**Kick-off: bench chiller for laser heads**

Laboratories that run small solid-state lasers need a portable recirculating chiller to hold the laser head at a set temperature. Tap water drifts, and the large chillers on the market are too heavy to carry between benches. We plan 2,000 units a year.

**Performance**
- Remove 180 W with the coolant at room temperature.
- Set range 10 to 40 °C, in rooms of 15 to 35 °C.
- Push 0.5 l/min through a laser head that drops 0.5 bar. The loop stays tight if a hose is unplugged while running.
- Coolant is distilled water, plain or with up to 20% glycol.

**Size and handling**
- At most 300 mm deep, 225 mm wide and 430 mm high, everything included.
- At most 10 kg dry, carried in one hand. The carrying point takes a 300 N jerk.
- The back may stand against a wall. Both sides have 200 mm free.

**Connections (fixed)**
- Quarter-inch thumb-latch hose plugs, supply and return.
- IEC 60320 C14 mains inlet, 100 to 240 V, at most 700 W.
- RS-232 on a male DE-9, pins 2, 3 and 5.

**Use and safety**
- The user fills it, reads and sets the temperature at the front, and cleans any air filter monthly without tools. Keys need no more than 5 N.
- No finger may reach a fan; outside vents are at most 6 mm wide.
- Touchable metal is earthed. Neither a leak nor dew may reach mains parts.

**Cost**
Factory cost should stay under 650 euros, with tooling kept modest for this volume.

We have our own machining, sheet-metal and assembly shops. Regional suppliers offer castings, pressings, mouldings, extrusions, rubber, glass, coatings, circuit boards and cable sets.

## Design

**Getting 180 W out of a narrow box**

The set range decides the cooling engine. A plain radiator cannot go below room temperature. A small compressor can, but it needs a separate heater to reach 40 °C and a brazed, charged circuit. Peltier modules do both jobs when their current is reversed, so I take those and pay for it in electrical power.

I use the common 40 × 40 mm module with 127 couples, because it is a catalogue item and the cost aim is tight. With the sinks up to about 60 °C, I estimate 26 W per module. Six would give 156 W, which is too little; eight give about 210 W. At 12 V and 4.5 A each they draw 8 × 54 = 432 W. Pump and fans add 2.7 A × 12 V = 32 W. A bought, isolated 48 V supply of 500 W covers that, feeding two strings of four modules through a reversible bridge.

Eight modules in one column at 60 mm pitch would stand 460 mm tall, over the height limit. Two columns side by side would widen the unit by 60 mm, to 263 mm, against 225 allowed. So I put four on each face of one upright cold plate, with a heat sink outside each bank. All eight share the same water, and the core is 125 mm across the fins.

The modules are brittle and need even pressure. Eight M4 screws pull the sinks together, each through three disc springs, tightened 3/4 turn past snug. That gives 475 N a screw, so 8 × 475 / (4 × 1,600 mm²) = 0.6 MPa on each bank, and the springs follow the stack as it warms. The 10 mm sink bases bow only about 0.01 mm across a module. Fins are folded 0.4 mm aluminium strip, bonded on: 100 fins of 45.5 × 90 mm give 0.8 m² per sink.

Rated heat to the air is 625 W of input plus 210 W from the laser, 835 W. Blowing it upwards would put vents in the roof, beside the filler. The back may be against a wall and the front belongs to the user, so air crosses from right to left. It passes a filter grille and 90 mm of fins, and two 120 mm fans pull it through. A folded baffle only 1 mm clear of the fins on each side stops air from going round them. A foam gasket keeps the exhaust out of the case.

**A loop that fills itself and does not corrode**

The tank sits at the top and the pump on the floor. The tank's floor is 170 mm above the pump's inlet, so the pump is always flooded. Water rises through the cold plate and pushes air ahead of it.

The cold plate is an aluminium extrusion with nine channels of 3 × 3.2 mm. Machining such channels from solid would need a lid and a long joint. Turned headers are TIG welded to its ends. Then both faces are milled from 7 to 6 mm overall, which removes the weld's distortion and leaves 1.5 mm over the channels. Electroless nickel goes on last, inside too, since the water must not meet bare aluminium. The rest of the loop is plastics (HDPE, PP, PPS and acetal), EPDM and stainless steel, with no bare copper or brass.

The tank is blow moulded. Its filler neck is injection moulded for an accurate thread and spin welded on. The neck also hangs the tank from the roof, which saves a bracket. The sockets' 1/4 NPT tails screw into moulded acetal adapters behind the side panel.

**Water beside mains**

Closed-cell foam fills the gaps round the modules and covers cold hoses, headers, tank and pump head against dew. The terminals of mains inlet and breaker sit above the hose ports on the right side, so a folded splash shield stands between them and the hoses, with a roof over them. The supply's own mains terminals, low at the front, sit under its overhanging housing; the deck's front edge still needs a lip to keep a header's leak off the supply. Leaks leave through two 5 mm drains in the floor.

**The case**

A fully moulded case needs several large tools, which 2,000 a year would struggle to repay. I fold it from sheet and pay for one large injection tool, the bezel's; the handle and the other injection mouldings are small. There is about 0.55 m² of sheet: 2.2 kg in 1.5 mm aluminium, 4.3 kg in 1 mm steel. Steel would take an 8.8 kg unit to about 10.9 kg, so it is 5052 aluminium throughout. One thickness and one bend radius for all folded parts keep the cutting and folding simple.

The chassis is floor, front wall and a 41° slope for display and keys. One cover forms the right side and roof, the other the rear and left side. The joints are powder coated and would insulate, so toothed washers bite through to earth the inner sheets, and leads bond both covers.

The bezel is flame-retardant ABS with 3 mm walls. It hangs on five shoulder screws in keyholes, with one locking screw inside. Removing it lets the supply come out through the front wall with the water circuit closed. A spacer lies level with the 0.8 mm key domes, so the overlay is not stretched over them.

The handle is glass-filled nylon. I size it for 350 N, about four times the unit's weight: 350 × 108 / 4 = 9.5 N·m at mid-span, on a section modulus of about 200 mm³, gives 47 MPa, against about 100 MPa for moist nylon. A 5 mm backing plate spreads the pull under the roof almost from wall to wall.

**Order of assembly**

The cold plate is welded, faced, plated and leak tested first. Core, shelf, baffle, fans, deck, power board and the core's hoses are built on the bench, where both headers are open. The chassis takes control board, supply and bezel, then the core and pump. The right cover slides on with its ports and handle fitted. The tank and last hoses follow, then the rear cover, grille and cap.

**Check against the memo**

- **Size:** met, 273 × 203 × 386 mm over bezel, couplings, feet and handle, within 300 × 225 × 430 mm.
- **Mass:** met at the rated 8.8 kg dry, of 10 kg allowed; to be weighed on the first unit.
- **180 W:** to be tested; my estimate is 210 W, less up to 15 W of pump heat.
- **Set range and rooms:** to be tested at both ends.
- **Flow:** to be tested. The pump is rated for 7 m of head, about 0.7 bar, and the adapters' narrowest bore is 6.2 mm.
- **Tightness with a hose unplugged:** to be tested; the sockets have shut-off valves.
- **Coolants:** the plastics, EPDM and stainless steel suit both; the nickel must be checked along the 269 mm channels of a cut-open plate.
- **Input:** met; 500 W from the supply at 85% efficiency is 588 W, and the rating is 625 W, below 700 W.
- **Connections:** met, with thumb-latch sockets, a C14 inlet and a male DE-9 wired on pins 2, 3 and 5.
- **300 N jerk:** the handle holds by calculation; the roof, inserts and screws are to be tested.
- **Wall and side space:** met; the vents need about 150 mm free and have 200 mm.
- **Filter without tools:** met, one thumb screw.
- **Keys:** to be tested; I expect 3 to 4.3 N.
- **Vents:** met, 4.5 mm slots on both sides where 6 mm is allowed. With the grille off, fins at 2.5 mm pitch keep fingers from the fans.
- **Earth, leaks and dew:** to be tested. The coated grille is earthed only through the thumb screw's head, which may not cut through the powder. So a 12 mm disc round the screw's hole must be masked from powder, to leave bare metal under the whole 10 mm head; the model lacks this mask yet. Before release the resistance from grille to earth pin must be measured.
- **Cost:** not costed; quotes must be summed against the 650 euros before release. Folded sheet, the extruded plate and catalogue modules, fans and supply serve it.

Some weak spots stay open. There is no flow switch: if flow stops, firmware must notice the plate and outlet temperatures parting and stop the bridge before the plate freezes. Unless a trial with the pump stopped proves this, a flow switch must be added. There is no drain tap, and changing the coolant by tipping the unit backward would pour water out near the mains inlet. So an open-ended drain hose, not yet among the modelled pieces, must come in the box, and its plug opens the return socket's valve. The tank's floor lies 200 mm above that socket, so with the mains lead out and the cap off, the tank empties into a low vessel; how much stays in pump and plate has to be measured. The sponge between the filler neck's flange and the roof is squeezed by only 1 mm, into a 2 mm gap, so it needs a spill test.

design.py (build123d, millimetres) builds the pieces and their assembly, and ends with product, the parts list, where each made piece names the folder of its shop programs. Its other words: bodies: what moves as one, the first standing still; joins: how the copies of a body hold; joints: a tree, each at 0 in the pose drawn; after: joints that move first; holds_by: the pair that keeps a setting, or hand, or load; lifts_off: kept on by its weight, or free to be pulled out; stops: copies that meet at the end of a range; order: each copy with the way it comes from, and how far; show: about six seconds of the product at work; comes_out: pulls right out; along: threaded on before the wire is fixed; tube: a soft hose that may be pinched shut; yearly: how many are made in a year; spec: the ratings, loads, sizes and flows of such a product; turn: leaves its place by turning; harnesses: wires and cables with their ends, holds and runs, cut to length; fills: oil, gas, sand, potting or vacuum in a vessel, not drawn. Part 1 of 3:

FILE: design.py
"""Thermoelectric recirculating chiller. The front is at -x, the side with the ports at -y."""
import math

from build123d import *


# Case
T, BEND_R = 1.5, 1.5
BEND = T + BEND_R
LENGTH, HALF, BOTTOM, TOP = 254, 95, 6, 346
FLOOR, ROOF, INNER, REAR = BOTTOM + T, TOP - T, HALF - T, LENGTH - T
FLAT = INNER - BEND
SLOPE_DEG, KNEE_Z, BROW_X = 41, 278, 65.5
SIN, COS = math.sin(math.radians(SLOPE_DEG)), math.cos(math.radians(SLOPE_DEG))
BROW_Z = KNEE_Z + BROW_X * SIN / COS
SLOPE = Plane((0, 0, KNEE_Z), x_dir=(0, -1, 0), z_dir=(-SIN, 0, COS))
SIDE = Plane.XZ.offset(HALF)
FLANGE, RETURN_Y, FOOT_Y = 16, -77, 66
COAT = 0.15  # room for the powder between nested sheets
DRAINS, DRAIN_D = [(125, -10), (213, -25)], 5
TRIM_HOLES, TRIM_D = [(17, 199), (17, 210)], 3
M3_CLEAR, M4_CLEAR, M5_CLEAR, M3_CLINCH, M4_CLINCH, SUNK_D = 3.4, 4.5, 5.5, 4.2, 5.4, 5.6

# Grille and its opening
CORE_X, CORE_Y, CORE_Z = 100, -24, 158.5
OPENING_W, OPENING_H, RELIEF_L, RELIEF_W = 130, 245, 143, 3
DUCT_Y = -63
GRILLE_W, GRILLE_H, TAB_W, THUMB_Z = 127, 241, 18, 295.5
SLOT_L, SLOT_W, SLOT_PITCH, SLOT_ROWS, SLOT_COLUMNS = 54, 4.5, 25.4 * 5 / 16, 29, 61.5
FILTER_T, FILTER_GRIP = 10, 3
TOE_W, TOE_L, TOE_PLAY, TOE_ROOM, GRILLE_TILT = 3, 3, 0.7, 5.3, 10
SILL_Z, STAY_IN, STAY_UP, HOOK_W, HOOK_L = CORE_Z - OPENING_H / 2, 11, 42, 3, 7
THUMB_D, THUMB_H, THUMB_L, THUMB_NECK, THUMB_RELIEF, THUMB_CHAMFER, THUMB_TURN = 10, 4, 8, 3, 2, 0.6, 4320
KNURLS, KNURL_H = 32, 0.25

# Bezel and keypad; v runs up the slope
BEZEL_T, BEZEL_BOW, BEZEL_R, BEZEL_WALL, BEZEL_DRAFT = 9.5, 9, 4, 3, 3
PAD_V, PAD_W, PAD_H, PAD_R, PAD_T, RECESS, RECESS_DEG = 46, 146, 73, 12, 0.25, 1.3, 52
PAD_N = BEZEL_T - RECESS
WINDOW_V, WINDOW_W, WINDOW_H = 61, 76, 16
KEY_PITCH = 30
KEYS = [(-47 + KEY_PITCH * k, 26) for k in range(4)]
KEY_BOARD, KEY_BOARD_T, KEY_ROOM, KEY_H, KEY_RIB_Z, KEY_PLUG = (135, 62, 7), 0.8, 16, 0.8, 297, (-59, 45)
PANE_W, PANE_H, PANE_T = 84, 24, KEY_H  # window and spacer lie level with the domes
KEY_N = PAD_N - PANE_T - KEY_BOARD_T
OPENINGS = [((0, WINDOW_V), WINDOW_W + 1, WINDOW_H + 1), (KEY_PLUG, 10, 14)]
BEZEL_BOSSES = [(y, z) for y in (79, -79) for z in (30, 145, 255)]  # the first is screwed fast, the others hang in keyholes
HANGER_D, HANGER_HEAD, HANGER_L, BEZEL_LIFT = 4, 7, 8, 7
CONTROL_V, CONTROL_W, CONTROL_H, BOARD_T, STANDOFF, DISPLAY_LIFT = 47, 124, 68, 1.6, 8, 4
CONTROL_HOLES = [(-57, -29), (2, -29), (57, -29), (-57, 25), (57, 25)]

# Handle, cap and tank
HANDLE_X, HANDLE_L, HANDLE_W, HANDLE_H, HANDLE_LEG, HANDLE_CROWN = 135.5, 124, 25, 40, 16, 45
HANDLE_BAR, HANDLE_WALL, HANDLE_POCKET, PLATE_T = 13, 3, 34, 5
HANDLE_HOLES = [(0, s * (HANDLE_L - HANDLE_LEG) / 2) for s in (-1, 1)]
NECK_X, NECK_D, NECK_PITCH, NECK_SCREW = 202.5, 32, 4.23, 21.5  # closure thread, six to the inch
CAP_Z, CAP_D, CAP_H, CAP_RIBS, RIB_H = 351, 39, 22, 84, 0.15
CAP_TOP, CAP_THREAD_L, CAP_TURN, LINER_T, LINER_SQUEEZE = 2.5, 9, 900, 2, 0.4
NECK_TOP = CAP_Z + CAP_H - CAP_TOP - LINER_T + LINER_SQUEEZE
NECK_THREAD_L = 13.5  # runs on past the cap's thread, so that the cap stops on its liner
NECK_BORE, NECK_HOLE, NECK_FLANGE, NECK_WALL, NECK_GAP, STUB_H = 24, 36, (62, 46, 15), 3, 2, 3
TANK_X, TANK_Z, TANK_L, TANK_W, TANK_H, TANK_R, TANK_WALL = 206, 240, 60, 88, 90, 6, 2
FLOAT_Z, FLOAT_HOLE, TANK_HOLE, SPIGOT_D = 45, 16, 10, 16

# Panel parts
BREAKER_AT, INLET_AT, SERIAL_AT = (193, 95), (227.5, 95), (227.5, 158)
GUARD_W, GUARD_H, GUARD_T, ROCKER_W, ROCKER_H, ROCKER_DEG = 35, 40, 3, 10, 24, 12
BREAKER_CUT, INLET_CUT, SERIAL_CUT = (22, 32), (20, 28), (11, 18.5)
BREAKER_RIM, BREAKER_DEPTH, INLET_DEPTH, TAB_L = 1.2, 26, 16, 8
INLET_RIM, INLET_PINS = 2.5, {"L": (-2, 7), "N": (-2, -7), "PE": (2, 0)}
INLET_SCREWS, SERIAL_POSTS, POST_H, SHELL_H = 40, 25, 4.8, 6  # IEC 60320 C14; DE-9
UNC4_D, UNC4_PITCH, POST_TAP = 2.85, 0.635, 4  # 4-40 UNC, for the locking screws of a DE-9 plug
PORT_X, PORT_Z, PORT_SCREW, COUPLING_L = (196, 230.5), 41, 10, 13
LATCH_Z, LATCH_TRAVEL, KEY_TRAVEL = COUPLING_L - 1.8, 2, 0.25
PORT_HOLES = [(-PORT_SCREW, PORT_SCREW), (PORT_SCREW, -PORT_SCREW)]
NPT_D, NPT_PITCH, NPT_TAPER, NPT_DEPTH, ADAPTER_L = 13.62, 1.411, 1 / 16, 12, 15  # 1/4 NPT at the socket's mouth
NPT_L, MAKE_UP = 8, 2  # engaged 1.5 turns past hand tight, the hexagon still off the cover

# Thermoelectric core
COLD_T, COLD_W, CHANNELS, CHANNEL_W, CHANNEL_T, CHANNEL_PITCH = 6, 48, 9, 3.2, 3, 4.6
COLD_STOCK, COLD_FACED = 7, 243
MODULE, MODULE_T, MODULE_LEAD, MODULE_Z = 40, 4, 16, (-90, -30, 30, 90)
BASE_T, BASE_W, BASE_H, CLAMP_Y, END_TAP, END_DRILL = 10, 114, 253, 51.5, 10, 13
BASE_X = COLD_T / 2 + MODULE_T
FIN_T, FIN_PITCH, FIN_H, FIN_L, FINS = 0.4, 2.5, 45.5, 90, 100
FIN_SPAN = (FINS - 1) * FIN_PITCH + FIN_T
FOAM_T, SEAL_T, PLUG_W, PLUG_L = 6, 3, 17, 33.5
DISCS, DISC_T, DISC_FREE, DISC_FITTED = 3, 0.6, 0.85, 0.675  # 3/4 turn past snug: 475 N a screw, 0.6 MPa on the modules
SENSOR_Y, SINK_CUTOUT, PROBE_H = -8, (86, -24), 4
HEADER_D, HEADER_L, HEADER_Z, HEADER_BORE, HEADER_SEAT, HEADER_SLOT, SEAT_PLAY = 16, 60, 138.5, 7, 4, 4, 0.2
HEADER_DEPTH, HEADER_SLOT_L = 53, COLD_W - 4
SHELF_Z, DECK_Z = CORE_Z - BASE_H / 2, CORE_Z + BASE_H / 2
DUCT_FRONT, DUCT_REAR = CORE_X - GRILLE_W / 2, CORE_X + GRILLE_W / 2
FAN, FAN_T, FAN_HOLES, FAN_BORE, FAN_Y = 120, 38, 105, 116, 51.5
FAN_Z = (CORE_Z - 60.5, CORE_Z + 60.5)
GROMMET_Y, GROMMET_HOLE, VENT_PITCH = -68, 10, 60

# Pump, hoses, supply and power board
PUMP_X, PUMP_Y, PUMP_H, PUMP_FOOT, PUMP_HOLES, PUMP_PAD, PUMP_OUT = 217, 20, 42, 62, 50, 3, (14, 27, 33)
PUMP_Z, PUMP_D, PUMP_FOOT_T = FLOOR + PUMP_PAD - 0.5, 56, 3
HOSE_ID, HOSE_OD, HOSE_R, LAGGED_D, BARB_L, RISER_Y = 9.5, 14.5, 35, 24.5, 18, -20
CLIP_X, CLIP_Y, CLIP_REACH, CLIP_T = 143, 66, 16.5, 1.5
BARB = [(HOSE_ID / 2, 0), (HOSE_ID / 2, 11), (HOSE_ID / 2 + 0.5, 12.5), (HOSE_ID / 2 - 0.25, BARB_L)]
TANK_PORTS = [(PUMP_X, PUMP_Y), (PUMP_X, RISER_Y)]
SUPPLY_T, SUPPLY_W, SUPPLY_H, SUPPLY_LEDGE, SUPPLY_Z = 31, 81, 232, 14, 146
SUPPLY_X, SUPPLY_Y, SUPPLY_POST, SUPPLY_HOLES = T - STANDOFF, -15, 49, (30, 85)
POWER_AT, POWER_W, POWER_L = (143, -20), 50, 124
GAP_PAD = (28, 76, 1, 7.5)  # leads the power board's heat into the deck
POWER_HOLES = [(x, y) for x in (-20, 15) for y in (-57, 12, 57)]
SHIELD_X, SHIELD_Y, SHIELD_Z = 237, -33.5, (72, 124)
FLOOR_STUD, FLANGE_STUDS = (12, 50), (-42, -78, 78)
COVER_STUD, REAR_STUD = (CORE_X + OPENING_W / 2, -74, 68), (LENGTH, 70, 75)
BOND_WASHER_T = 0.6

X, Y, Z = Vector(1, 0, 0), Vector(0, 1, 0), Vector(0, 0, 1)
ON, UNDER = (Align.CENTER, Align.CENTER, Align.MIN), (Align.CENTER, Align.CENTER, Align.MAX)
CUT = Mode.SUBTRACT


def seat(point, way):
    """A place whose z axis points along way."""
    return Plane(point, z_dir=way).location


def on_side(x, z):
    return SIDE.location * Pos(x, z)


def behind(seats, depth):
    """The places of the nuts for screws at these seats."""
    return [s * Pos(0, 0, -depth) * Rot(180, 0, 0) for s in seats]


# Where the sub-assemblies sit
CORE = Pos(CORE_X, CORE_Y, CORE_Z)
SINKS = [CORE * Rot(0, 0, turn) * Pos(BASE_X, 0, 0) for turn in (0, 180)]
# A module's cold face is its -x and its red lead lies at +z. The front bank is turned over, so that all cold faces lie on the plate.
MODULES = [CORE * Pos(0, 0, z) * Rot(0, turn, 0) * Pos(BASE_X - MODULE_T / 2, 0, 0) for turn in (0, 180) for z in MODULE_Z]
PLUGS = [CORE * Pos(0, y * (BASE_W - PLUG_L) / 2, (z * (BASE_H - FOAM_T) - FOAM_T) / 2) for y in (-1, 1) for z in (1, -1)]
PLATE_PROBES = [CORE * Pos(0, (COLD_STOCK - COLD_W) / 2, z) * Rot(90, 0, 0) for z in MODULE_Z[1:3]]
HEADERS = [CORE * Rot(0, turn, 0) * Pos(0, 0, HEADER_Z) * Rot(-90, 0, 0) for turn in (180, 0)]
FANS = [Pos(CORE_X, FAN_Y, z) * Rot(-90, 0, 0) for z in FAN_Z]
PORTS = [on_side(x, PORT_Z) for x in PORT_X]
CONTROL = SLOPE.location * Pos(0, CONTROL_V, -STANDOFF) * Rot(0, 180, 0)
POWER = Pos(*POWER_AT, DECK_Z + STANDOFF)
SUPPLY = Pos(SUPPLY_X, SUPPLY_Y, SUPPLY_Z)
TANK = Pos(TANK_X, 0, TANK_Z)
FLOAT = seat((0, -TANK_W / 2, FLOAT_Z), -Y)
PUMP = Pos(PUMP_X, PUMP_Y, PUMP_Z)
SPOUT = Rot(0, 0, 45) * seat(PUMP_OUT, Y)

# Screw seats
FRONT_SCREWS, SCREW_ROW, REAR_SCREW_X = [(13, 127), (46, 307)], 307, 244.5
COVER_TO_CHASSIS = [*(on_side(*p) for p in FRONT_SCREWS), *(seat((x, RETURN_Y - 7, BOTTOM - T), -Z) for x in (14, 200))]
COVER_TO_BROW = [Pos(BROW_X + 8.5, 0, TOP)]
COVER_TO_DECK = [on_side(137, SCREW_ROW)]
COVER_TO_REAR = [on_side(REAR_SCREW_X, z) for z in (66, SCREW_ROW)]
REAR_TO_CHASSIS = [*(seat((x, HALF, z), Y) for x, z in [*FRONT_SCREWS, (200, 16)]), *(seat((LENGTH, y, 16), X) for y in (-60, 60))]
REAR_TO_COVER = [seat((x, HALF, TOP - 10.5), Y) for x in (110, 220)]
NECK_SEATS = [Pos(NECK_X + s * NECK_SCREW, 0, TOP) for s in (-1, 1)]
PORT_SEATS = [port * Pos(*p) for port in PORTS for p in PORT_HOLES]
INLET_SEATS = [on_side(*INLET_AT) * Pos(0, s * INLET_SCREWS / 2) for s in (-1, 1)]
POST_SEATS = [on_side(*SERIAL_AT) * Pos(0, s * SERIAL_POSTS / 2) for s in (-1, 1)]
THUMB_SEAT = on_side(CORE_X, THUMB_Z)
HANDLE_SEATS = [Pos(HANDLE_X, y, TOP) for _, y in HANDLE_HOLES]
BEZEL_SEATS = [seat((T, y, z), X) for y, z in BEZEL_BOSSES]
SUPPLY_SEATS = [seat((-T, y * SUPPLY_HOLES[0], z * SUPPLY_HOLES[1]), -X) for y in (-1, 1) for z in (-1, 1)]
SUPPLY_POSTS = [seat((STANDOFF, y * SUPPLY_POST, z * SUPPLY_HOLES[1]), -X) for y in (-1, 1) for z in (-1, 1)]
STAY_SEATS = [seat((CORE_X + s * (OPENING_W / 2 + T), STAY_IN - INNER, SILL_Z + STAY_UP), X * -s) for s in (-1, 1)]
CLIP_SEAT = Pos(CLIP_X, CLIP_Y + CLIP_REACH, DECK_Z + T + CLIP_T)
BASE_ENDS = [(CORE_X + s * (BASE_X + BASE_T / 2), CORE_Y + y) for s in (-1, 1) for y in (-CLAMP_Y, CLAMP_Y)]
SHELF_TO_CORE = [seat((*p, SHELF_Z - T), -Z) for p in BASE_ENDS]
DECK_TO_CORE = [Pos(*p, DECK_Z + T) for p in BASE_ENDS]
FLOOR_TO_SHELF = [seat((x, y, BOTTOM), -Z) for x in (DUCT_FRONT - 8, DUCT_REAR + 8) for y in (-58, 20)]
BAFFLE_TO_SHELF = [seat((CORE_X + s * OPENING_W / 2, y, 20), X * s) for s in (-1, 1) for y in (-45, 8)]
DECK_TO_BAFFLE = [seat((DUCT_REAR + 2 * T, 36, DECK_Z - 9), X)]
FAN_SEATS = [fan * p for fan in FANS for p in GridLocations(FAN_HOLES, FAN_HOLES, 2, 2)]
PUMP_SEATS = [Pos(PUMP_X, PUMP_Y, BOTTOM) * p for p in GridLocations(PUMP_HOLES, PUMP_HOLES, 2, 2)]
CLAMP_SEATS = [sink * seat((BASE_T, CLAMP_Y, z), X) for sink in SINKS for z in MODULE_Z]
CONTROL_POSTS = [CONTROL * Pos(*p, -STANDOFF) for p in CONTROL_HOLES]
POWER_POSTS = [POWER * Pos(*p, -STANDOFF) for p in POWER_HOLES]
SHIELD_SEATS = [seat((DUCT_REAR, SHIELD_Y + 12, z), X) for z in (SHIELD_Z[0] + 10, SHIELD_Z[1] - 14)]
EARTH_STUDS = {"Chassis-1": [Pos(*FLOOR_STUD, BOTTOM), *(seat((REAR, y, FLANGE), -X) for y in FLANGE_STUDS)],  # off the floor in the wet bay
               "Cover-1": [seat(COVER_STUD, X)], "Rear cover-1": [Plane(REAR_STUD, -Z, -X).location]}
STUD_SEATS = [s for seats in EARTH_STUDS.values() for s in seats]
EARTH_TAB = STUD_SEATS[-1] * Pos(0, 0, T + 0.8)
M3_NUTS = {"Chassis-1": behind(COVER_TO_CHASSIS + REAR_TO_CHASSIS, 2 * T) + behind(COVER_TO_BROW, 2 * (T + COAT)),
           "Cover-1": behind(REAR_TO_COVER, 2 * T) + behind(INLET_SEATS, T),
           "Rear cover-1": behind(COVER_TO_REAR, 2 * T),
           "Shelf-1": behind(FLOOR_TO_SHELF, 2 * T) + behind(BAFFLE_TO_SHELF, 2 * T + COAT),
           "Baffle-1": behind(DECK_TO_BAFFLE, 2 * T),
           "Deck-1": behind(COVER_TO_DECK, 2 * T) + behind([CLIP_SEAT], T + CLIP_T)}
M4_NUTS = {"Baffle-1": behind(FAN_SEATS, T), "Deck-1": behind([THUMB_SEAT], 2 * T)}
STANDOFFS = {"Chassis-1": CONTROL_POSTS + [SUPPLY * s for s in SUPPLY_POSTS], "Deck-1": POWER_POSTS}
CASE_SCREWS = {"ports": PORT_SEATS, "inlet": [s * Pos(0, 0, INLET_RIM) for s in INLET_SEATS],
               "cover": COVER_TO_CHASSIS + COVER_TO_BROW + COVER_TO_DECK, "neck": NECK_SEATS, "rear": COVER_TO_REAR + REAR_TO_CHASSIS + REAR_TO_COVER}
# Toothed washers here and under the shield's nuts bite through the powder and earth the inner sheets
BONDS = {"shelf": FLOOR_TO_SHELF, "baffle": BAFFLE_TO_SHELF, "deck": DECK_TO_BAFFLE}
M3_SCREWS = {"supply": [SUPPLY * s for s in SUPPLY_SEATS], "plate": [SUPPLY * s * Pos(0, 0, STANDOFF + T) for s in SUPPLY_POSTS],
             **{row: [s * Pos(0, 0, BOND_WASHER_T) for s in seats] for row, seats in BONDS.items()}, "clip": [CLIP_SEAT],
             "control": [s * Pos(0, 0, STANDOFF + BOARD_T) for s in CONTROL_POSTS],
             "power": [s * Pos(0, 0, STANDOFF + BOARD_T) for s in POWER_POSTS]}
TIES = {"mains front": ("Chassis-1", (28, -80, FLOOR), X, Z), "mains rear": ("Chassis-1", (160, -80, FLOOR), X, Z),  # sheet, place, along, up
        **{name: ("Baffle-1", (DUCT_REAR + T, y, z), Z, X) for name, y, z in (
            ("pump lead", 38, 80), ("lower fan", 38, 150), ("upper fan", 41, 215), ("serial rear", -55, 215), ("serial low", -55, 185))},
        "supply": ("Deck-1", (52, 72, DECK_Z + T), X, Z), "serial front": ("Deck-1", (120, T - INNER, 305), X, Y)}
TIE_MOUNTS = {sheet: [Plane(at, along.cross(up), up).location for on, at, along, up in TIES.values() if on == sheet]
              for sheet in ("Chassis-1", "Baffle-1", "Deck-1")}

# Hose centre lines from barb root to barb root
OUTLET = [tuple((PUMP * SPOUT * Pos(0, 0, reach)).position) for reach in (0, 2 * BARB_L)]
HEADER_Y, LOW_Z, HIGH_Z = CORE_Y + HEADER_L / 2, CORE_Z - HEADER_Z, CORE_Z + HEADER_Z
ADAPTER_Y, SPIGOT_Z = ADAPTER_L - INNER, TANK_Z - 3
HOSES = {"Suction hose": [(PUMP_X, PUMP_Y, SPIGOT_Z), (PUMP_X, PUMP_Y, PUMP.position.Z + PUMP_H)],
         "Pressure hose": [*OUTLET, (157, 76, LOW_Z), (CORE_X, 72, LOW_Z), (CORE_X, HEADER_Y, LOW_Z)],
         "Supply hose": [(CORE_X, HEADER_Y, HIGH_Z), (CORE_X, CLIP_Y, HIGH_Z), (187, CLIP_Y, HIGH_Z + 8), (187, CLIP_Y, 195),
                         (PORT_X[0], RISER_Y, 115), (PORT_X[0], RISER_Y, PORT_Z), (PORT_X[0], ADAPTER_Y, PORT_Z)],
         "Return hose": [(PORT_X[1], ADAPTER_Y, PORT_Z), (PORT_X[1], RISER_Y, PORT_Z), (PORT_X[1], RISER_Y, 150),
                         (PUMP_X, RISER_Y, 200), (PUMP_X, RISER_Y, SPIGOT_Z)]}
EARS = [X, X, Z, -Z, Z, X, X, X]  # each clamp's ear faces the pincers
HOSE_ENDS = [Plane(a, ear, Vector(b) - Vector(a)).location
             for ear, (a, b) in zip(EARS, (pair for line in HOSES.values() for pair in (line[:2], line[:-3:-1])))]


# Sheet metal

def folded(plane, corners, start, end):
    """A folded strip from start to end along the plane's normal; the metal lies left of the line through corners."""
    line = [Vector(p) for p in corners]
    lefts = [Z.cross(b - a).normalized() for a, b in zip(line, line[1:])]
    turns = list(zip(lefts[:1] + lefts, lefts + lefts[-1:]))
    back = [p + (a + b) * (T / (1 + a.dot(b))) for p, (a, b) in zip(line, turns)]
    with BuildPart() as strip:
        with BuildSketch(plane.offset(start)) as section:
            Polygon(*line, *back[::-1], align=None)
            for p, q, (a, b) in list(zip(line, back, turns))[1:-1]:
                for corner, radius in zip((p, q) if a.cross(b).Z > 0 else (q, p), (BEND, BEND_R)):
                    fillet(section.vertices().sort_by_distance(corner)[0], radius)
        extrude(amount=end - start)
    return strip.part


def holes(seats, d, depth=2 * T):
    with Locations(*seats):
        Hole(d / 2, depth)


def countersinks(seats):
    with Locations(*seats):
        CounterSinkHole(M3_CLEAR / 2, SUNK_D / 2, 2 * T, 90)


def nut_holes(copy):
    holes(M3_NUTS[copy], M3_CLINCH)
    if copy in M4_NUTS:
        holes(M4_NUTS[copy], M4_CLINCH)


def slope_corner():
    with BuildPart() as corner:
        with BuildSketch(Plane.XZ):
            Polygon((0, KNEE_Z), (BROW_X, BROW_Z), (BROW_X, TOP), (0, TOP), align=None)
        extrude(amount=HALF, both=True)
    return corner.part


def air_slots():
    with GridLocations(SLOT_COLUMNS, SLOT_PITCH, 2, SLOT_ROWS):
        SlotOverall(SLOT_L, SLOT_W)


def header_slot():
    with Locations((CORE_X, CORE_Y + BARB_L / 2)):
        Rectangle(HEADER_D + 1, HEADER_L + BARB_L + 1)


def make_chassis():
    """Floor, front wall and slope, with flanges for the covers"""
    with BuildPart() as part:
        add(folded(Plane.XZ, [(BROW_X + FLANGE, ROOF - 2 * COAT), (BROW_X, ROOF - 2 * COAT), (BROW_X, BROW_Z), (0, KNEE_Z), (0, BOTTOM),
                              (REAR, BOTTOM), (REAR, BOTTOM + FLANGE)], -FLAT, FLAT))
        for plane, depth, start, end in ((Plane((0, 0, BOTTOM), Y, X), FLANGE, 8, REAR - 8), (Plane((0, 0, 0), -Y, Z), 20, 40, 190),
                                         (Plane(SLOPE.origin, -Y, SLOPE.y_dir), FLANGE, 35, 70)):
            add(folded(plane, [(-INNER, depth), (-INNER, 0), (INNER, 0), (INNER, depth)], start, end))
        with BuildSketch(SLOPE):
            with Locations((0, WINDOW_V)):
                Rectangle(96, 36)
            with Locations(Vector(KEY_PLUG) - X * 5):
                Rectangle(24, 18)
        extrude(amount=-T, mode=CUT)
        with BuildSketch(Plane.YZ):  # the supply comes out through the front wall, and the bezel lifts out of its keyholes
            with Locations((SUPPLY_Y, SUPPLY_Z)):
                Rectangle(SUPPLY_W + 5, SUPPLY_H + 10)
            with Locations(*BEZEL_BOSSES[1:]), Locations((0, BEZEL_LIFT / 2)):
                SlotCenterToCenter(BEZEL_LIFT, HANGER_D + 0.5, rotation=90)
                with Locations((0, BEZEL_LIFT / 2)):
                    Circle(HANGER_HEAD / 2 + 0.5)
        extrude(amount=T, mode=CUT)
        nut_holes("Chassis-1")
        holes(STANDOFFS["Chassis-1"], M3_CLINCH)
        holes(BEZEL_SEATS[:1] + FLOOR_TO_SHELF, M3_CLEAR)
        holes([Pos(*p, BOTTOM) for p in DRAINS], DRAIN_D)
        holes(PUMP_SEATS, 3)
        holes(EARTH_STUDS["Chassis-1"], 4)
    return part.part


def make_cover():
    """Right side and top. A flange under the floor takes the hoses' pull, and the left side is part of the rear cover"""
    with BuildPart() as part:
        add(folded(Plane.YZ, [(INNER, TOP - FLANGE), (INNER, TOP), (-HALF, TOP), (-HALF, BOTTOM - T), (RETURN_Y, BOTTOM - T)], 0, LENGTH))
        add(slope_corner(), mode=CUT)
        with Locations((LENGTH, INNER, TOP)):
            Box(8, 2 * BEND, 2 * FLANGE, mode=CUT)
        with Locations((BROW_X, INNER, TOP)):  # the flange stops short of the chassis
            Box(2 * (FLANGE + RELIEF_W), 2 * BEND, 2 * FLANGE, mode=CUT)
            Box(FLANGE, BEND, T, align=(Align.MIN, Align.MAX, Align.MAX))
        with BuildSketch(SIDE):
            with Locations((CORE_X, CORE_Z)):
                Rectangle(OPENING_W + 2 * BEND, OPENING_H)
                with GridLocations(0, OPENING_H - RELIEF_W, 1, 2):
                    SlotOverall(RELIEF_L, RELIEF_W)
            for at, size in ((BREAKER_AT, BREAKER_CUT), (INLET_AT, INLET_CUT), (SERIAL_AT, SERIAL_CUT)):
                with Locations(at):
                    Rectangle(*size)
        extrude(amount=-T, mode=CUT)
        edge, reach = OPENING_W / 2, OPENING_H / 2 - RELIEF_W
        for s in (-1, 1):  # the opening's sides turn in and lead the air to the fins
            add(folded(Plane((CORE_X, 0, CORE_Z), X * s, Z * s), [(edge, DUCT_Y), (edge, -HALF), (edge + 5, -HALF)], -reach, reach))
        with BuildSketch(Plane.YZ.offset(CORE_X - edge)):  # filtered air for the supply
            with Locations((DUCT_Y - 12.5, CORE_Z + 25)), GridLocations(10, VENT_PITCH, 2, 3):
                SlotOverall(SLOT_L, 7, rotation=90)
        extrude(amount=-T, mode=CUT)
        holes(STAY_SEATS, 3)
        holes([on_side(*p) for p in TRIM_HOLES], TRIM_D)
        holes(EARTH_STUDS["Cover-1"], 4)
        holes(PORTS, 14)
        holes(POST_SEATS, M3_CLEAR)
        holes([THUMB_SEAT, *HANDLE_SEATS], M5_CLEAR)
        holes([Pos(NECK_X, 0, TOP)], NECK_D + 1)
        nut_holes("Cover-1")
        countersinks(COVER_TO_CHASSIS + COVER_TO_BROW + COVER_TO_DECK + COVER_TO_REAR + NECK_SEATS + PORT_SEATS)
    return part.part


def make_rear_cover():
    """Rear and left side with the air outlet"""
    with BuildPart() as part:
        add(folded(Plane.XY, [(LENGTH, -FLAT), (LENGTH, HALF), (0, HALF)], BOTTOM, TOP - BEND - T))
        add(folded(Plane.XY, [(REAR_SCREW_X - 6, -INNER), (LENGTH, -INNER), (LENGTH, 0)], 58, TOP - BEND - T))
        add(folded(Plane.XZ, [(LENGTH, KNEE_Z), (LENGTH, ROOF), (LENGTH - FLANGE, ROOF)], 5 - FLAT, FLAT - 5))
        with Locations((LENGTH - T / 2, -FLAT, BOTTOM)):
            Box(T, 5, 49, align=ON)
        add(slope_corner(), mode=CUT)
        with BuildSketch(Plane.XZ.offset(-HALF)):
            with Locations((CORE_X, CORE_Z)):
                air_slots()
        extrude(amount=T, mode=CUT)
        countersinks(REAR_TO_CHASSIS + REAR_TO_COVER)
        holes(EARTH_STUDS["Rear cover-1"], 4)
        nut_holes("Rear cover-1")
    return part.part


def make_shelf():
    """Carries the core above the lower header"""
    front, rear = DUCT_FRONT + COAT, DUCT_REAR - COAT
    with BuildPart() as part:
        add(folded(Plane.XZ, [(rear + 14, FLOOR + T), (rear, FLOOR + T), (rear, SHELF_Z), (front, SHELF_Z),
                              (front, FLOOR + T), (front - 14, FLOOR + T)], -35, 68))
        with Locations((CORE_X, 0.5 - INNER, SHELF_Z)):
            Box(rear - front - 2 * BEND, INNER + FAN_Y - T - 1, T, align=(Align.CENTER, Align.MIN, Align.MAX))
            Box(OPENING_W, 15, T, align=(Align.CENTER, Align.MIN, Align.MAX))
        with BuildSketch(Plane.XY.offset(SHELF_Z)):
            header_slot()
            with Locations((DUCT_FRONT, -INNER), (DUCT_REAR, -INNER)):  # notches for the grille's toes
                Rectangle(2 * (T + TOE_PLAY), 2 * TOE_ROOM)
        extrude(amount=-T, mode=CUT)
        holes(SHELF_TO_CORE, M4_CLEAR)
        nut_holes("Shelf-1")
    return part.part


def make_baffle():
    """Duct walls and fan wall"""
    front, rear = DUCT_FRONT - T, DUCT_REAR + T
    with BuildPart() as part:
        add(folded(Plane.XY, [(rear, DUCT_Y + 1), (rear, FAN_Y), (front, FAN_Y), (front, DUCT_Y + 1)], 14, DECK_Z - BEND_R))
        with Locations((CORE_X, FAN_Y, SHELF_Z - T)):  # the lower hose passes here
            Box(OPENING_W, 70, 20, align=UNDER, mode=CUT)
        holes(FANS, FAN_BORE)
        with BuildSketch(Plane.YZ.offset(front)):  # the fans draw air across the supply
            with Locations((FAN_Y - 18, CORE_Z)), GridLocations(0, VENT_PITCH, 1, 4):
                Rectangle(20, 50)
        extrude(amount=T, mode=CUT)
        holes(BAFFLE_TO_SHELF, M3_CLEAR)
        holes(SHIELD_SEATS, 4)
        nut_holes("Baffle-1")
    return part.part


def make_deck():
    """Roof of the duct"""
    with BuildPart() as part:
        add(folded(Plane.YZ, [(-FLAT, DECK_Z), (88, DECK_Z)], DUCT_FRONT, DUCT_REAR))
        add(folded(Plane.YZ, [(-INNER, SCREW_ROW + 7), (-INNER, DECK_Z), (0, DECK_Z)], 85, 150))
        add(folded(Plane.XZ, [(CORE_X, DECK_Z), (DUCT_REAR + T, DECK_Z), (DUCT_REAR + T, DECK_Z - FLANGE)], -82, 45))
        with BuildSketch(Plane.XY.offset(DECK_Z)):
            header_slot()
            with Locations(SINK_CUTOUT):
                Rectangle(8, 18)
        extrude(amount=T, mode=CUT)
        holes([Pos(CORE_X, GROMMET_Y, DECK_Z)], GROMMET_HOLE)
        holes(DECK_TO_CORE, M4_CLEAR)
        holes(DECK_TO_BAFFLE, M3_CLEAR)
        holes(POWER_POSTS, M3_CLINCH)
        nut_holes("Deck-1")
    return part.part


def make_splash_shield():
    """Wall and roof between the mains terminals and the wet parts"""
    wall, (low, high) = DUCT_REAR + T, SHIELD_Z
    with BuildPart() as part:
        add(folded(Plane.XY, [(wall, SHIELD_Y + 20), (wall, SHIELD_Y - T), (SHIELD_X, SHIELD_Y - T)], low, high - 5))
        add(folded(Plane.YZ, [(SHIELD_Y, low), (SHIELD_Y, high), (1 - INNER, high + 8)], wall + 4, SHIELD_X))
        holes(SHIELD_SEATS, M4_CLEAR)
    return part.part


def make_supply_plate():
    """Carries the supply on standoffs behind the bezel"""
    with BuildPart() as part:
        Box(T, 2 * SUPPLY_POST + 11, SUPPLY_H, align=(Align.MAX, Align.CENTER, Align.CENTER))
        holes(SUPPLY_SEATS + SUPPLY_POSTS, M3_CLEAR, STANDOFF + T)
    return part.part


def make_grille():
    """A shallow tray; z = 0 is its inner face. It stands on two toes, and at full tilt two hooks hold it until it is lifted."""
    w, h, tab = GRILLE_W / 2, GRILLE_H / 2, THUMB_Z - CORE_Z
    with BuildPart() as part:
        add(folded(Plane.XZ, [(w, -FILTER_T), (w, T), (-w, T), (-w, -FILTER_T)], BEND - h, h - BEND))
        add(folded(Plane.YZ, [(h, -FILTER_T), (h, T), (-h, T), (-h, -FILTER_T)], BEND - w, w - BEND))
        with Locations((0, h)):
            Box(TAB_W + 4, 2 * (BEND + T), 4 * FILTER_T, mode=CUT)
        with BuildSketch():
            with Locations((0, tab - 10)):
                SlotCenterToCenter(20, TAB_W, rotation=90)
                with Locations((0, -10)):
                    Rectangle(TAB_W, 4)
        extrude(amount=T)
        heel, front = SHELF_Z - CORE_Z, -T - TOE_PLAY
        arm, catch = SILL_Z + STAY_UP + 2.5 - CORE_Z, -T - Vector(STAY_IN, STAY_UP).rotate(Axis.Z, -GRILLE_TILT).X - 1.5
        with BuildSketch(Plane.YZ.offset(-w), Plane.YZ.offset(w - T)):
            Polygon((BEND - h, front), (heel - TOE_L, front), (heel - TOE_L, front - TOE_W), (heel, front - TOE_W),
                    (heel, -FILTER_T), (BEND - h, -FILTER_T), align=None)
            Polygon((arm + HOOK_L, -FILTER_T), (arm, -FILTER_T), (arm, catch), (arm - HOOK_L, catch),
                    (arm - HOOK_L, catch - HOOK_W), (arm + HOOK_L, catch - HOOK_W), align=None)
        extrude(amount=T)
        with BuildSketch():
            air_slots()
        extrude(amount=T, mode=CUT)
        holes([Pos(0, tab)], M5_CLEAR)
    return part.part


def make_backing_plate():
    """Spreads the handle's pull across the top"""
    with BuildPart() as part:
        with BuildSketch():
            RectangleRounded(60, 2 * FLAT - 3, 3)
            with Locations(*HANDLE_HOLES):
                Circle(M5_CLEAR / 2, mode=CUT)
        extrude(amount=PLATE_T)
    return part.part


# Mouldings

def case_room(reach=60):
    """All that lies behind the bezel's rim."""
    with BuildPart() as room:
        with BuildSketch(Plane.XZ):
            Polygon((0, -reach), (LENGTH, -reach), (LENGTH, TOP + reach), (BROW_X - 0.5, TOP + reach),
                    (BROW_X - 0.5, BROW_Z - 0.5 * SIN / COS), (0, KNEE_Z), align=None)
        extrude(amount=HALF + reach, both=True)
    return room.part


def bezel_body(inset):
    """The bezel's bowed outer form, or the same form inset from it; it runs on behind the rim."""
    lean, half, face = math.tan(math.radians(BEZEL_DRAFT)), HALF - inset, BEZEL_T - inset
    with BuildPart() as body:
        with BuildSketch():
            with BuildLine():
                bow = ThreePointArc((-face, lean * face - half), (-face - BEZEL_BOW, 0), (-face, half - lean * face))
                Polyline(bow @ 1, (80, half + 80 * lean), (80, -half - 80 * lean), bow @ 0)
            make_face()
        extrude(amount=TOP + 30)
        with BuildSketch(Plane(SLOPE.origin, Y, SLOPE.y_dir)):
            Polygon((half + TOP * lean, -TOP), (half - lean * face, face), (lean * face - half, face), (-half - TOP * lean, -TOP), align=None)
        extrude(amount=TOP, both=True, mode=Mode.INTERSECT)
        split(bisect_by=Plane((0, 0, BOTTOM + inset), z_dir=(lean, 0, 1)))
        shown = body.faces().filter_by(GeomType.CYLINDER) + body.faces().filter_by(SLOPE)
        fillet([e for e in set(shown.edges()) if e.center().X < BROW_X], BEZEL_R - inset)
    return body.part


def make_bezel():
    with BuildPart() as part:
        with BuildSketch(Plane.YZ.offset(32)):  # ribs between the keys bear on the chassis
            with Locations(*[(-u - KEY_PITCH / 2, KEY_RIB_Z) for u, _ in KEYS[:-1]]):
                Rectangle(1.2, 12)
        extrude(amount=-32, taper=-0.75)
        split(bisect_by=SLOPE.offset(KEY_N - BEZEL_WALL + 0.5), keep=Keep.BOTTOM)
        add(bezel_body(0) - bezel_body(BEZEL_WALL))
        for under, more, mode in ((BEZEL_WALL, 2, Mode.ADD), (0, 0.3, CUT)):  # the overlay's recess
            for (w, h, r), level, depth in (((PAD_W, PAD_H, PAD_R), PAD_N, RECESS), (KEY_BOARD, KEY_N, PAD_N - KEY_N)):
                with BuildSketch(SLOPE.offset(level - under)):
                    with Locations((0, PAD_V)):
                        RectangleRounded(w + 2 * more, h + 2 * more, r + more)
                extrude(amount=depth + 0.5, taper=-RECESS_DEG, mode=mode)
        for at, w, h in OPENINGS:
            with Locations(SLOPE.location * Pos(*at, KEY_N)):
                Box(w, h, BEZEL_WALL, align=UNDER, mode=CUT)
        with BuildSketch(Plane.YZ):  # screw bosses
            with Locations(*BEZEL_BOSSES):
                Circle(3.2)
        extrude(amount=-10.5, taper=-1)
        with Locations(*[seat((0, *p), -X) for p in BEZEL_BOSSES]):
            Cone(1.18, 1.08, 8.8, align=ON, mode=CUT)
        add(case_room(), mode=CUT)
        split(bisect_by=Plane((BROW_X, 0, TOP - 0.5), z_dir=(0.1, 0, -1)))
    return part.part


def finger_room():
    with BuildSketch() as room:
        Trapezoid(HANDLE_L - 2 * HANDLE_LEG, HANDLE_H - HANDLE_BAR, 88, align=(Align.CENTER, Align.MIN))
        fillet(vertices().group_by(Axis.Y)[-1], 6)
    return room.sketch


def make_handle():
    span = HANDLE_L - 2 * HANDLE_LEG
    with BuildPart() as part:
        with BuildSketch():
            Rectangle(HANDLE_W, HANDLE_L)
        extrude(amount=HANDLE_H + 1, taper=2)
        with Locations((0, 0, HANDLE_H - HANDLE_CROWN)):
            Cylinder(HANDLE_CROWN, HANDLE_L + 2, rotation=(90, 0, 0), mode=Mode.INTERSECT)
        fillet(edges().group_by(Axis.Z)[-1], 8)
        fillet([e for e in edges() if abs(e.center().X) > 5 and e.center().Z > 1], 2.5)
        with BuildSketch(Plane.YZ):
            add(finger_room())
        extrude(amount=HANDLE_W, both=True, mode=CUT)
        fillet([e for e in edges(Select.LAST) if abs(e.center().X) > 5 and 1 < e.center().Z and abs(e.center().Y) < span / 2], 1.5)
        with BuildSketch():  # cored out from below
            RectangleRounded(HANDLE_W - 2 * HANDLE_WALL - 1, span + 3, 2)
        extrude(amount=HANDLE_H - HANDLE_WALL - 1, taper=1, mode=CUT)
        with BuildSketch():
            with Locations(*HANDLE_HOLES), GridLocations(14.8, 0, 2, 1):
                RectangleRounded(4.4, 9, 1.5)
        extrude(amount=HANDLE_POCKET, taper=1, mode=CUT)
        with Locations(*HANDLE_HOLES):
            Cone(3, 2.65, HANDLE_H - HANDLE_WALL - 1, align=ON, mode=CUT)
    return part.part


def make_cap():
    r, ribs = CAP_D / 2, 2 * CAP_RIBS
    with BuildPart() as part:
        for z, crest in ((2, r - 0.1), (CAP_H - 1.5, r - 0.5)):
            with BuildSketch(Plane.XY.offset(z)):
                Polygon(*[(X * (crest - RIB_H * (k % 2))).rotate(Axis.Z, 360 * k / ribs) for k in range(ribs)], align=None)
        loft(ruled=True)
        Cone(r, r - 0.05, 2, align=ON)
        Cylinder(r - 0.8, CAP_H, align=ON)
        fillet(edges().sort_by(Axis.Z)[-1], 1.2)
        Cylinder(NECK_D / 2, CAP_H - CAP_TOP, align=ON, mode=CUT)
        Cone(NECK_D / 2 + 0.6, NECK_D / 2 + 0.4, NECK_TOP - CAP_Z - CAP_THREAD_L, align=ON, mode=CUT)
    return part.part


def make_guard():
    with BuildPart() as part:
        with BuildSketch():
            RectangleRounded(GUARD_W, GUARD_H, 1)
        extrude(amount=GUARD_T, taper=3)
        fillet(edges().group_by(Axis.Z)[-1], 0.5)
        with BuildSketch(Plane.XY.offset(GUARD_T)):
            with GridLocations(14.5, 0, 2, 1):
                Rectangle(2, 26)
        extrude(amount=6, taper=2)
        with BuildSketch(Plane.YZ):  # the fins' arched crests
            with Locations((0, GUARD_T + 1)):
                Rectangle(30, 6, align=(Align.CENTER, Align.MIN))
            with Locations((0, GUARD_T + 5 - 26)):
                Circle(26, mode=CUT)
        extrude(amount=GUARD_W, both=True, mode=CUT)
        Box(ROCKER_W + 1, ROCKER_H + 1, GUARD_T, align=ON, mode=CUT)
        Box(GUARD_W - 4, GUARD_H - 4, BREAKER_RIM, align=ON, mode=CUT)
    return part.part


def barb(bore):
    """Spigot for 3/8 inch hose, standing on z = 0."""
    with BuildPart() as spigot:
        with BuildSketch(Plane.XZ):
            Polygon((bore / 2, 0), *BARB, (bore / 2, BARB_L), align=None)
        revolve(axis=Axis.Z)
    return spigot.part


def pipe_thread(start, end, mode=Mode.ADD):
    """The cone of a 1/4 NPT thread, with the socket's mouth at z = 0."""
    with Locations((0, 0, start)):
        Cone((NPT_D - start * NPT_TAPER) / 2, (NPT_D - end * NPT_TAPER) / 2, end - start, align=ON, mode=mode)


def make_port_adapter():
    """Takes a coupling's 1/4 NPT thread behind the cover"""
    ears = [(x, -y) for x, y in PORT_HOLES]
    with BuildPart() as part:
        Cone(9.8, 9.5, ADAPTER_L, align=ON)
        with BuildSketch():
            SlotCenterPoint((0, 0), ears[0], 3)
            with Locations(*ears):
                Circle(4)
        extrude(amount=6, taper=1)
        with Locations((0, 0, ADAPTER_L)):
            add(barb(5))
        pipe_thread(0, NPT_DEPTH, CUT)
        Cone(3.5, 3.1, ADAPTER_L + BARB_L, align=ON, mode=CUT)
        holes(ears, 4, 7)
    return part.part


def tank_body(inset=0, stub=STUB_H):
    """The tank's outer form with the stub that it is blown through, or the same form inset from it"""
    with BuildPart() as body:
        with Locations((0, 0, TANK_H / 2)):
            Box(TANK_L - 2 * inset, TANK_W - 2 * inset, TANK_H - 2 * inset)
        fillet(edges(), TANK_R - inset)
        with Locations((NECK_X - TANK_X, 0, TANK_H / 2)):
            Cylinder(NECK_HOLE / 2 + TANK_WALL - inset, TANK_H / 2 + stub, align=ON)
    return body.part


def tank_shell(outer, inner, port, level):
    with BuildPart() as part:
        add(tank_body(outer))
        add(tank_body(inner, FOAM_T), mode=CUT)
        holes([(x - TANK_X, y) for x, y in TANK_PORTS], port, 2 * FOAM_T)
        holes([FLOAT], level, 2 * FOAM_T)
    return part.part


def make_tank():
    with BuildPart() as part:
        add(tank_shell(0, TANK_WALL, TANK_HOLE, FLOAT_HOLE))
        fillet(edges().filter_by(GeomType.CIRCLE).sort_by_distance((NECK_X - TANK_X, 0, TANK_H - 2 * TANK_WALL))[0], TANK_WALL)
    return part.part


def make_filler_neck():
    """The tank hangs by it from the top, which is z = 0. Two pads stop the seal's squeeze."""
    r, top, foot, flange = NECK_D / 2, NECK_TOP - ROOF, TANK_Z + TANK_H + STUB_H - ROOF, -NECK_GAP - NECK_WALL
    spigot, shoulder = NECK_HOLE / 2, NECK_HOLE / 2 + TANK_WALL
    with BuildPart() as part:
        with BuildSketch(Plane.XZ):
            Polygon((0, flange), (spigot - 1.7, flange), (spigot - 1.5, foot - STUB_H), (spigot - 0.05, foot - STUB_H), (spigot, foot),
                    (shoulder - 0.1, foot), (shoulder, flange), (r + 0.2, -NECK_GAP), (r, top - NECK_THREAD_L), (r, top), (0, top), align=None)
        revolve(axis=Axis.Z)
        with BuildSketch(Plane.XY.offset(flange)):
            RectangleRounded(*NECK_FLANGE)
        extrude(amount=NECK_WALL, taper=1)
        with BuildSketch(Plane.XY.offset(-NECK_GAP)):
            with GridLocations(2 * NECK_SCREW, 0, 2, 1):
                SlotOverall(22, 8, rotation=90)
        extrude(amount=NECK_GAP, taper=1)
        with GridLocations(2 * NECK_SCREW, 0, 2, 1):
            with Locations((0, 0, flange)):
                Cone(3.9, 4, NECK_WALL, align=UNDER)
            Cone(1.95, 2.01, 6, align=UNDER, mode=CUT)
        with Locations((0, 0, top)):
            Cone(NECK_BORE / 2 + 0.4, NECK_BORE / 2, top - flange, align=UNDER, mode=CUT)
    return part.part


# Machined pieces

def make_thumb_screw():
    r, c = THUMB_D / 2, THUMB_CHAMFER
    with BuildPart() as part:
        with BuildSketch(Plane.XZ):
            Polygon((0, -THUMB_L), (2 - c, -THUMB_L), (2, c - THUMB_L), (2, -THUMB_RELIEF), (THUMB_NECK / 2, -THUMB_RELIEF),
                    (THUMB_NECK / 2, 0), (r, 0), (r, THUMB_H - c), (r - c, THUMB_H), (0, THUMB_H), align=None)
        revolve(axis=Axis.Z)
        with BuildSketch():  # straight knurl
            with PolarLocations(r, KNURLS):
                RegularPolygon(KNURL_H, 4)
        extrude(amount=THUMB_H, mode=CUT)
    return part.part


def cold_section():
    with BuildSketch() as section:
        SlotOverall(COLD_W, COLD_STOCK, rotation=90)
        with GridLocations(0, CHANNEL_PITCH, 1, CHANNELS):
            RectangleRounded(CHANNEL_T, CHANNEL_W, 0.6, mode=CUT)
    return section.sketch


def make_cold_plate():
    """Multi-channel extrusion, faced for the modules once the headers are welded on"""
    with BuildPart() as part:
        extrude(cold_section(), amount=HEADER_Z - HEADER_SEAT, both=True)
        with GridLocations(2 * COLD_T, 0, 2, 1):
            Box(COLD_T, COLD_W, COLD_FACED, mode=CUT)
    return part.part


def make_header():
    """Spreads the flow over the cold plate's channels; its seat faces +y"""
    with BuildPart() as part:
        Cylinder(HEADER_D / 2, HEADER_L)
        with Locations((0, 0, HEADER_L / 2)):
            add(barb(HEADER_BORE))
            Cylinder(HEADER_BORE / 2, HEADER_DEPTH, align=UNDER, mode=CUT)
            with Locations((0, 0, -HEADER_DEPTH)):
                Cone(0, HEADER_BORE / 2, 0.182 * HEADER_BORE, align=UNDER, mode=CUT)
        for level, length, width in ((HEADER_SEAT, COLD_W + SEAT_PLAY, COLD_STOCK + SEAT_PLAY), (0, HEADER_SLOT_L, HEADER_SLOT)):
            with BuildSketch(Plane.XZ.offset(-level)):
                SlotOverall(length, width, rotation=90)
            extrude(amount=-HEADER_D, mode=CUT)
    return part.part

def make_sink_base():
    """The modules lie on x = 0. One row of clamp holes is tapped, so that two like bases face each other"""
    with BuildPart() as part:
        Box(BASE_T, BASE_W, BASE_H, align=(Align.MIN, Align.CENTER, Align.CENTER))
        holes([seat((0, CLAMP_Y, z), X) for z in MODULE_Z], M4_CLEAR, BASE_T)
        holes([seat((0, -CLAMP_Y, z), X) for z in MODULE_Z], 4, BASE_T)
        ends = [(BASE_T / 2, y, z) for y in (-CLAMP_Y, CLAMP_Y) for z in (-BASE_H / 2, BASE_H / 2)]
        holes(ends, 4, END_TAP)
        holes(ends, 3.3, END_DRILL)
    return part.part


def make_fin_pack():
    """Folded strip, bonded to the base"""
    with BuildPart() as part:
        with BuildSketch(Plane.XZ.shift_origin((-FIN_T / 2, 0, 0))):
            Rectangle(FIN_SPAN, FIN_H, align=Align.MIN)
            with Locations(*[(FIN_T + k * FIN_PITCH, FIN_T * (k % 2)) for k in range(FINS - 1)]):
                Rectangle(FIN_PITCH - FIN_T, FIN_H - FIN_T, align=Align.MIN, mode=CUT)
        extrude(amount=-FIN_L)
    return part.part


# Die-cut pieces

def pad(w, h, r, thickness):
    with BuildPart() as part:
        with BuildSketch():
            RectangleRounded(w, h, r)
        extrude(amount=thickness)
    return part.part


def make_overlay():
    with BuildPart() as part:
        add(pad(PAD_W, PAD_H, PAD_R, PAD_T))
        with Locations((0, WINDOW_V - PAD_V)):
            add(pad(WINDOW_W, WINDOW_H, 0.5, PAD_T), mode=CUT)
    return part.part


def make_key_spacer():
    """Holds the overlay level with the key domes, and frames the window"""
    with BuildPart() as part:
        add(pad(*KEY_BOARD, PANE_T))
        with Locations((0, WINDOW_V - PAD_V)):
            add(pad(PANE_W + 0.6, PANE_H + 0.6, 2, PANE_T), mode=CUT)
        holes([(u, v - PAD_V) for u, v in KEYS], KEY_ROOM)
    return part.part


def make_window():
    return pad(PANE_W, PANE_H, 2, PANE_T)


def make_filter():
    """Open-cell foam, cut over size so that it grips in the grille's tray."""
    return pad(GRILLE_W - 2 * T + FILTER_GRIP, GRILLE_H - 2 * T + FILTER_GRIP, 3, FILTER_T)


def make_core_seal():
    """Closed-cell foam; shuts a side of the gap between the sinks against damp air."""
    return pad(2 * (BASE_X + BASE_T), BASE_H - 1, 1, SEAL_T)


def make_core_plug():
    """Closed-cell foam, squeezed between the sinks; shuts an end of their gap beside the cold plate"""
    return pad(PLUG_W, PLUG_L, 1, FOAM_T)


def make_lead_plug():
    """The core plug that the leads pass; the sealant round them is undrawn"""
    with BuildPart() as part:
        add(make_core_plug())
        holes([(0, GROMMET_Y - PLUGS[0].position.Y)], 7, FOAM_T)
    return part.part


def make_foam_surround():
    """Its pockets place the modules and open to one side for their leads"""
    with BuildPart() as part:
        add(pad(BASE_H - 1, MODULE + 12, 1, FOAM_T))
        with Locations(*[(z, 0) for z in MODULE_Z]):
            Box(MODULE, MODULE, FOAM_T, align=ON, mode=CUT)
            Box(2 * MODULE_LEAD + 3, MODULE, FOAM_T, align=(Align.CENTER, Align.MAX, Align.MIN), mode=CUT)
    return part.part


def make_pump_pad():
    """Damps the pump's hum"""
    with BuildPart() as part:
        add(pad(PUMP_FOOT, PUMP_FOOT, 5, PUMP_PAD))
        holes(GridLocations(PUMP_HOLES, PUMP_HOLES, 2, 2), 4, PUMP_PAD)
    return part.part


def make_cap_liner():
    with BuildPart() as part:
        Cylinder(NECK_D / 2 + 0.3, LINER_T, align=ON)
    return part.part


def make_neck_seal():
    """Closed-cell sponge between the neck's flange and the top; keeps what is spilt at filling out of the case"""
    w, h, r = NECK_FLANGE
    with BuildPart() as part:
        add(pad(w, h, r, SEAL_T))
        add(pad(w - 10, h - 10, r - 5, SEAL_T), mode=CUT)
    return part.part


def make_fan_gasket():
    """Keeps the warm exhaust out of the case"""
    height = FAN_Z[1] - FAN_Z[0] + FAN
    with BuildPart() as part:
        add(pad(FAN + 10, height + 10, 8, FOAM_T))
        add(pad(FAN - 6, height - 6, 4, FOAM_T), mode=CUT)
    return part.part


# Bought units, to their outer sizes

def make_module():
    with BuildPart() as part:
        Box(MODULE_T, MODULE, MODULE)
    return part.part


def make_pipe_probe(d):
    with BuildPart() as part:
        Box(5, 14, d / 2 + PROBE_H, align=ON)
        Cylinder(d / 2, 14, rotation=(90, 0, 0), mode=CUT)
    return part.part


def make_fan():
    with BuildPart() as part:
        add(pad(FAN, FAN, 6, FAN_T))
        Cylinder(FAN_BORE / 2, FAN_T, align=ON, mode=CUT)
        holes(GridLocations(FAN_HOLES, FAN_HOLES, 2, 2), M4_CLEAR, FAN_T)
        with Locations((0, 0, FAN_T)):
            Cylinder(24, 4, align=UNDER)
            Cylinder(6, 28, align=UNDER)
            for turn in (45, -45):
                Box(FAN, 5, 4, rotation=(0, 0, turn), align=UNDER)
    return part.part


def make_fan_rotor():
    with BuildPart() as part:
        with Locations((0, 0, 4)):
            Cylinder(24, FAN_T - 8.2, align=ON)
        with PolarLocations(38, 7), Locations(Pos(0, 0, 18) * Rot(40, 0, 0)):
            Box(35, 32, 1.5)
        with Locations((0, 0, FAN_T)):
            Cylinder(6.05, 28.1, align=UNDER, mode=CUT)
    return part.part


def make_pump():
    _, y, z = PUMP_OUT
    with BuildPart() as part:
        add(pad(PUMP_FOOT, PUMP_FOOT, 5, PUMP_FOOT_T))
        Cylinder(PUMP_D / 2, PUMP_H, align=ON)
        with Locations(SPOUT):
            Cylinder(7.5, y, align=UNDER)
            add(barb(7))
            Cylinder(3.5, y, align=UNDER, mode=CUT)
        with Locations((0, 0, PUMP_H)):
            add(barb(7))
            Cylinder(3.5, PUMP_H - z, align=UNDER, mode=CUT)
        with Locations((0, 0, z)):
            Cylinder(23, 9, mode=CUT)
        holes(GridLocations(PUMP_HOLES, PUMP_HOLES, 2, 2), M3_CLEAR, PUMP_FOOT_T)
    return part.part


def make_hose(name, bore=HOSE_ID, outside=HOSE_OD):
    line = HOSES[name]
    with BuildPart() as part:
        with BuildLine():
            FilletPolyline(*line, radius=HOSE_R) if len(line) > 2 else Line(*line)
        with BuildSketch(Plane(line[0], z_dir=Vector(line[1]) - Vector(line[0]))):
            Circle(outside / 2)
            Circle(bore / 2, mode=CUT)
        sweep()
    return part.part


def make_header_lagging(probe=False):
    """Foam tape over a header."""
    r = HEADER_D / 2 + FOAM_T
    with BuildPart() as part:
        with Locations((0, -FOAM_T / 2)):
            Cylinder(r, HEADER_L + FOAM_T, rotation=(90, 0, 0))
        if probe:
            with Locations((0, SENSOR_Y - CORE_Y)):
                add(pad(17, 26, 5, r + PROBE_H))
                add(make_pipe_probe(HEADER_D), mode=CUT)
                Cylinder(1.2, r + PROBE_H, align=ON, mode=CUT)
        else:  # the floor flattens the lower one
            split(bisect_by=Plane.XY.offset(LOW_Z - FLOOR), keep=Keep.BOTTOM)
        Cylinder(HEADER_D / 2, HEADER_L, rotation=(90, 0, 0), mode=CUT)
        Box(COLD_STOCK, COLD_W, r, align=UNDER, mode=CUT)
        split(bisect_by=Plane.XY.offset(DECK_Z + T - HIGH_Z))
    return part.part


def make_tank_lagging():
    return tank_shell(-FOAM_T, 0, LAGGED_D - 1, 22)


def make_pump_lagging():
    """Foam tape over the pump's head; the motor stays bare."""
    with BuildPart() as part:
        with Locations((0, 0, PUMP_H + FOAM_T)):
            Cylinder(PUMP_D / 2 + FOAM_T, 29, align=UNDER)
        fillet(edges().sort_by(Axis.Z)[-1], FOAM_T)
        with Locations(SPOUT):
            Cylinder(LAGGED_D / 2, 20, align=UNDER)
            Cylinder(7.5, 20, align=UNDER, mode=CUT)
            Cylinder(LAGGED_D / 2 - 0.5, BARB_L, align=ON, mode=CUT)
        Cylinder(PUMP_D / 2, PUMP_H, align=ON, mode=CUT)
        Hole(LAGGED_D / 2 - 0.5)
    return part.part


def make_hose_clip():
    """P-clip round the lagged hose, its foot on z = 0."""
    r = LAGGED_D / 2 + CLIP_T
    with BuildPart() as part:
        with BuildSketch(Plane.YZ):
            Rectangle(CLIP_REACH + 5, CLIP_T, align=Align.MIN)
            with Locations((0, r + 0.5)):
                Circle(r)
                Circle(r - CLIP_T - 0.3, mode=CUT)
        extrude(amount=5, both=True)
        holes([(0, CLIP_REACH)], M3_CLEAR)
    return part.part
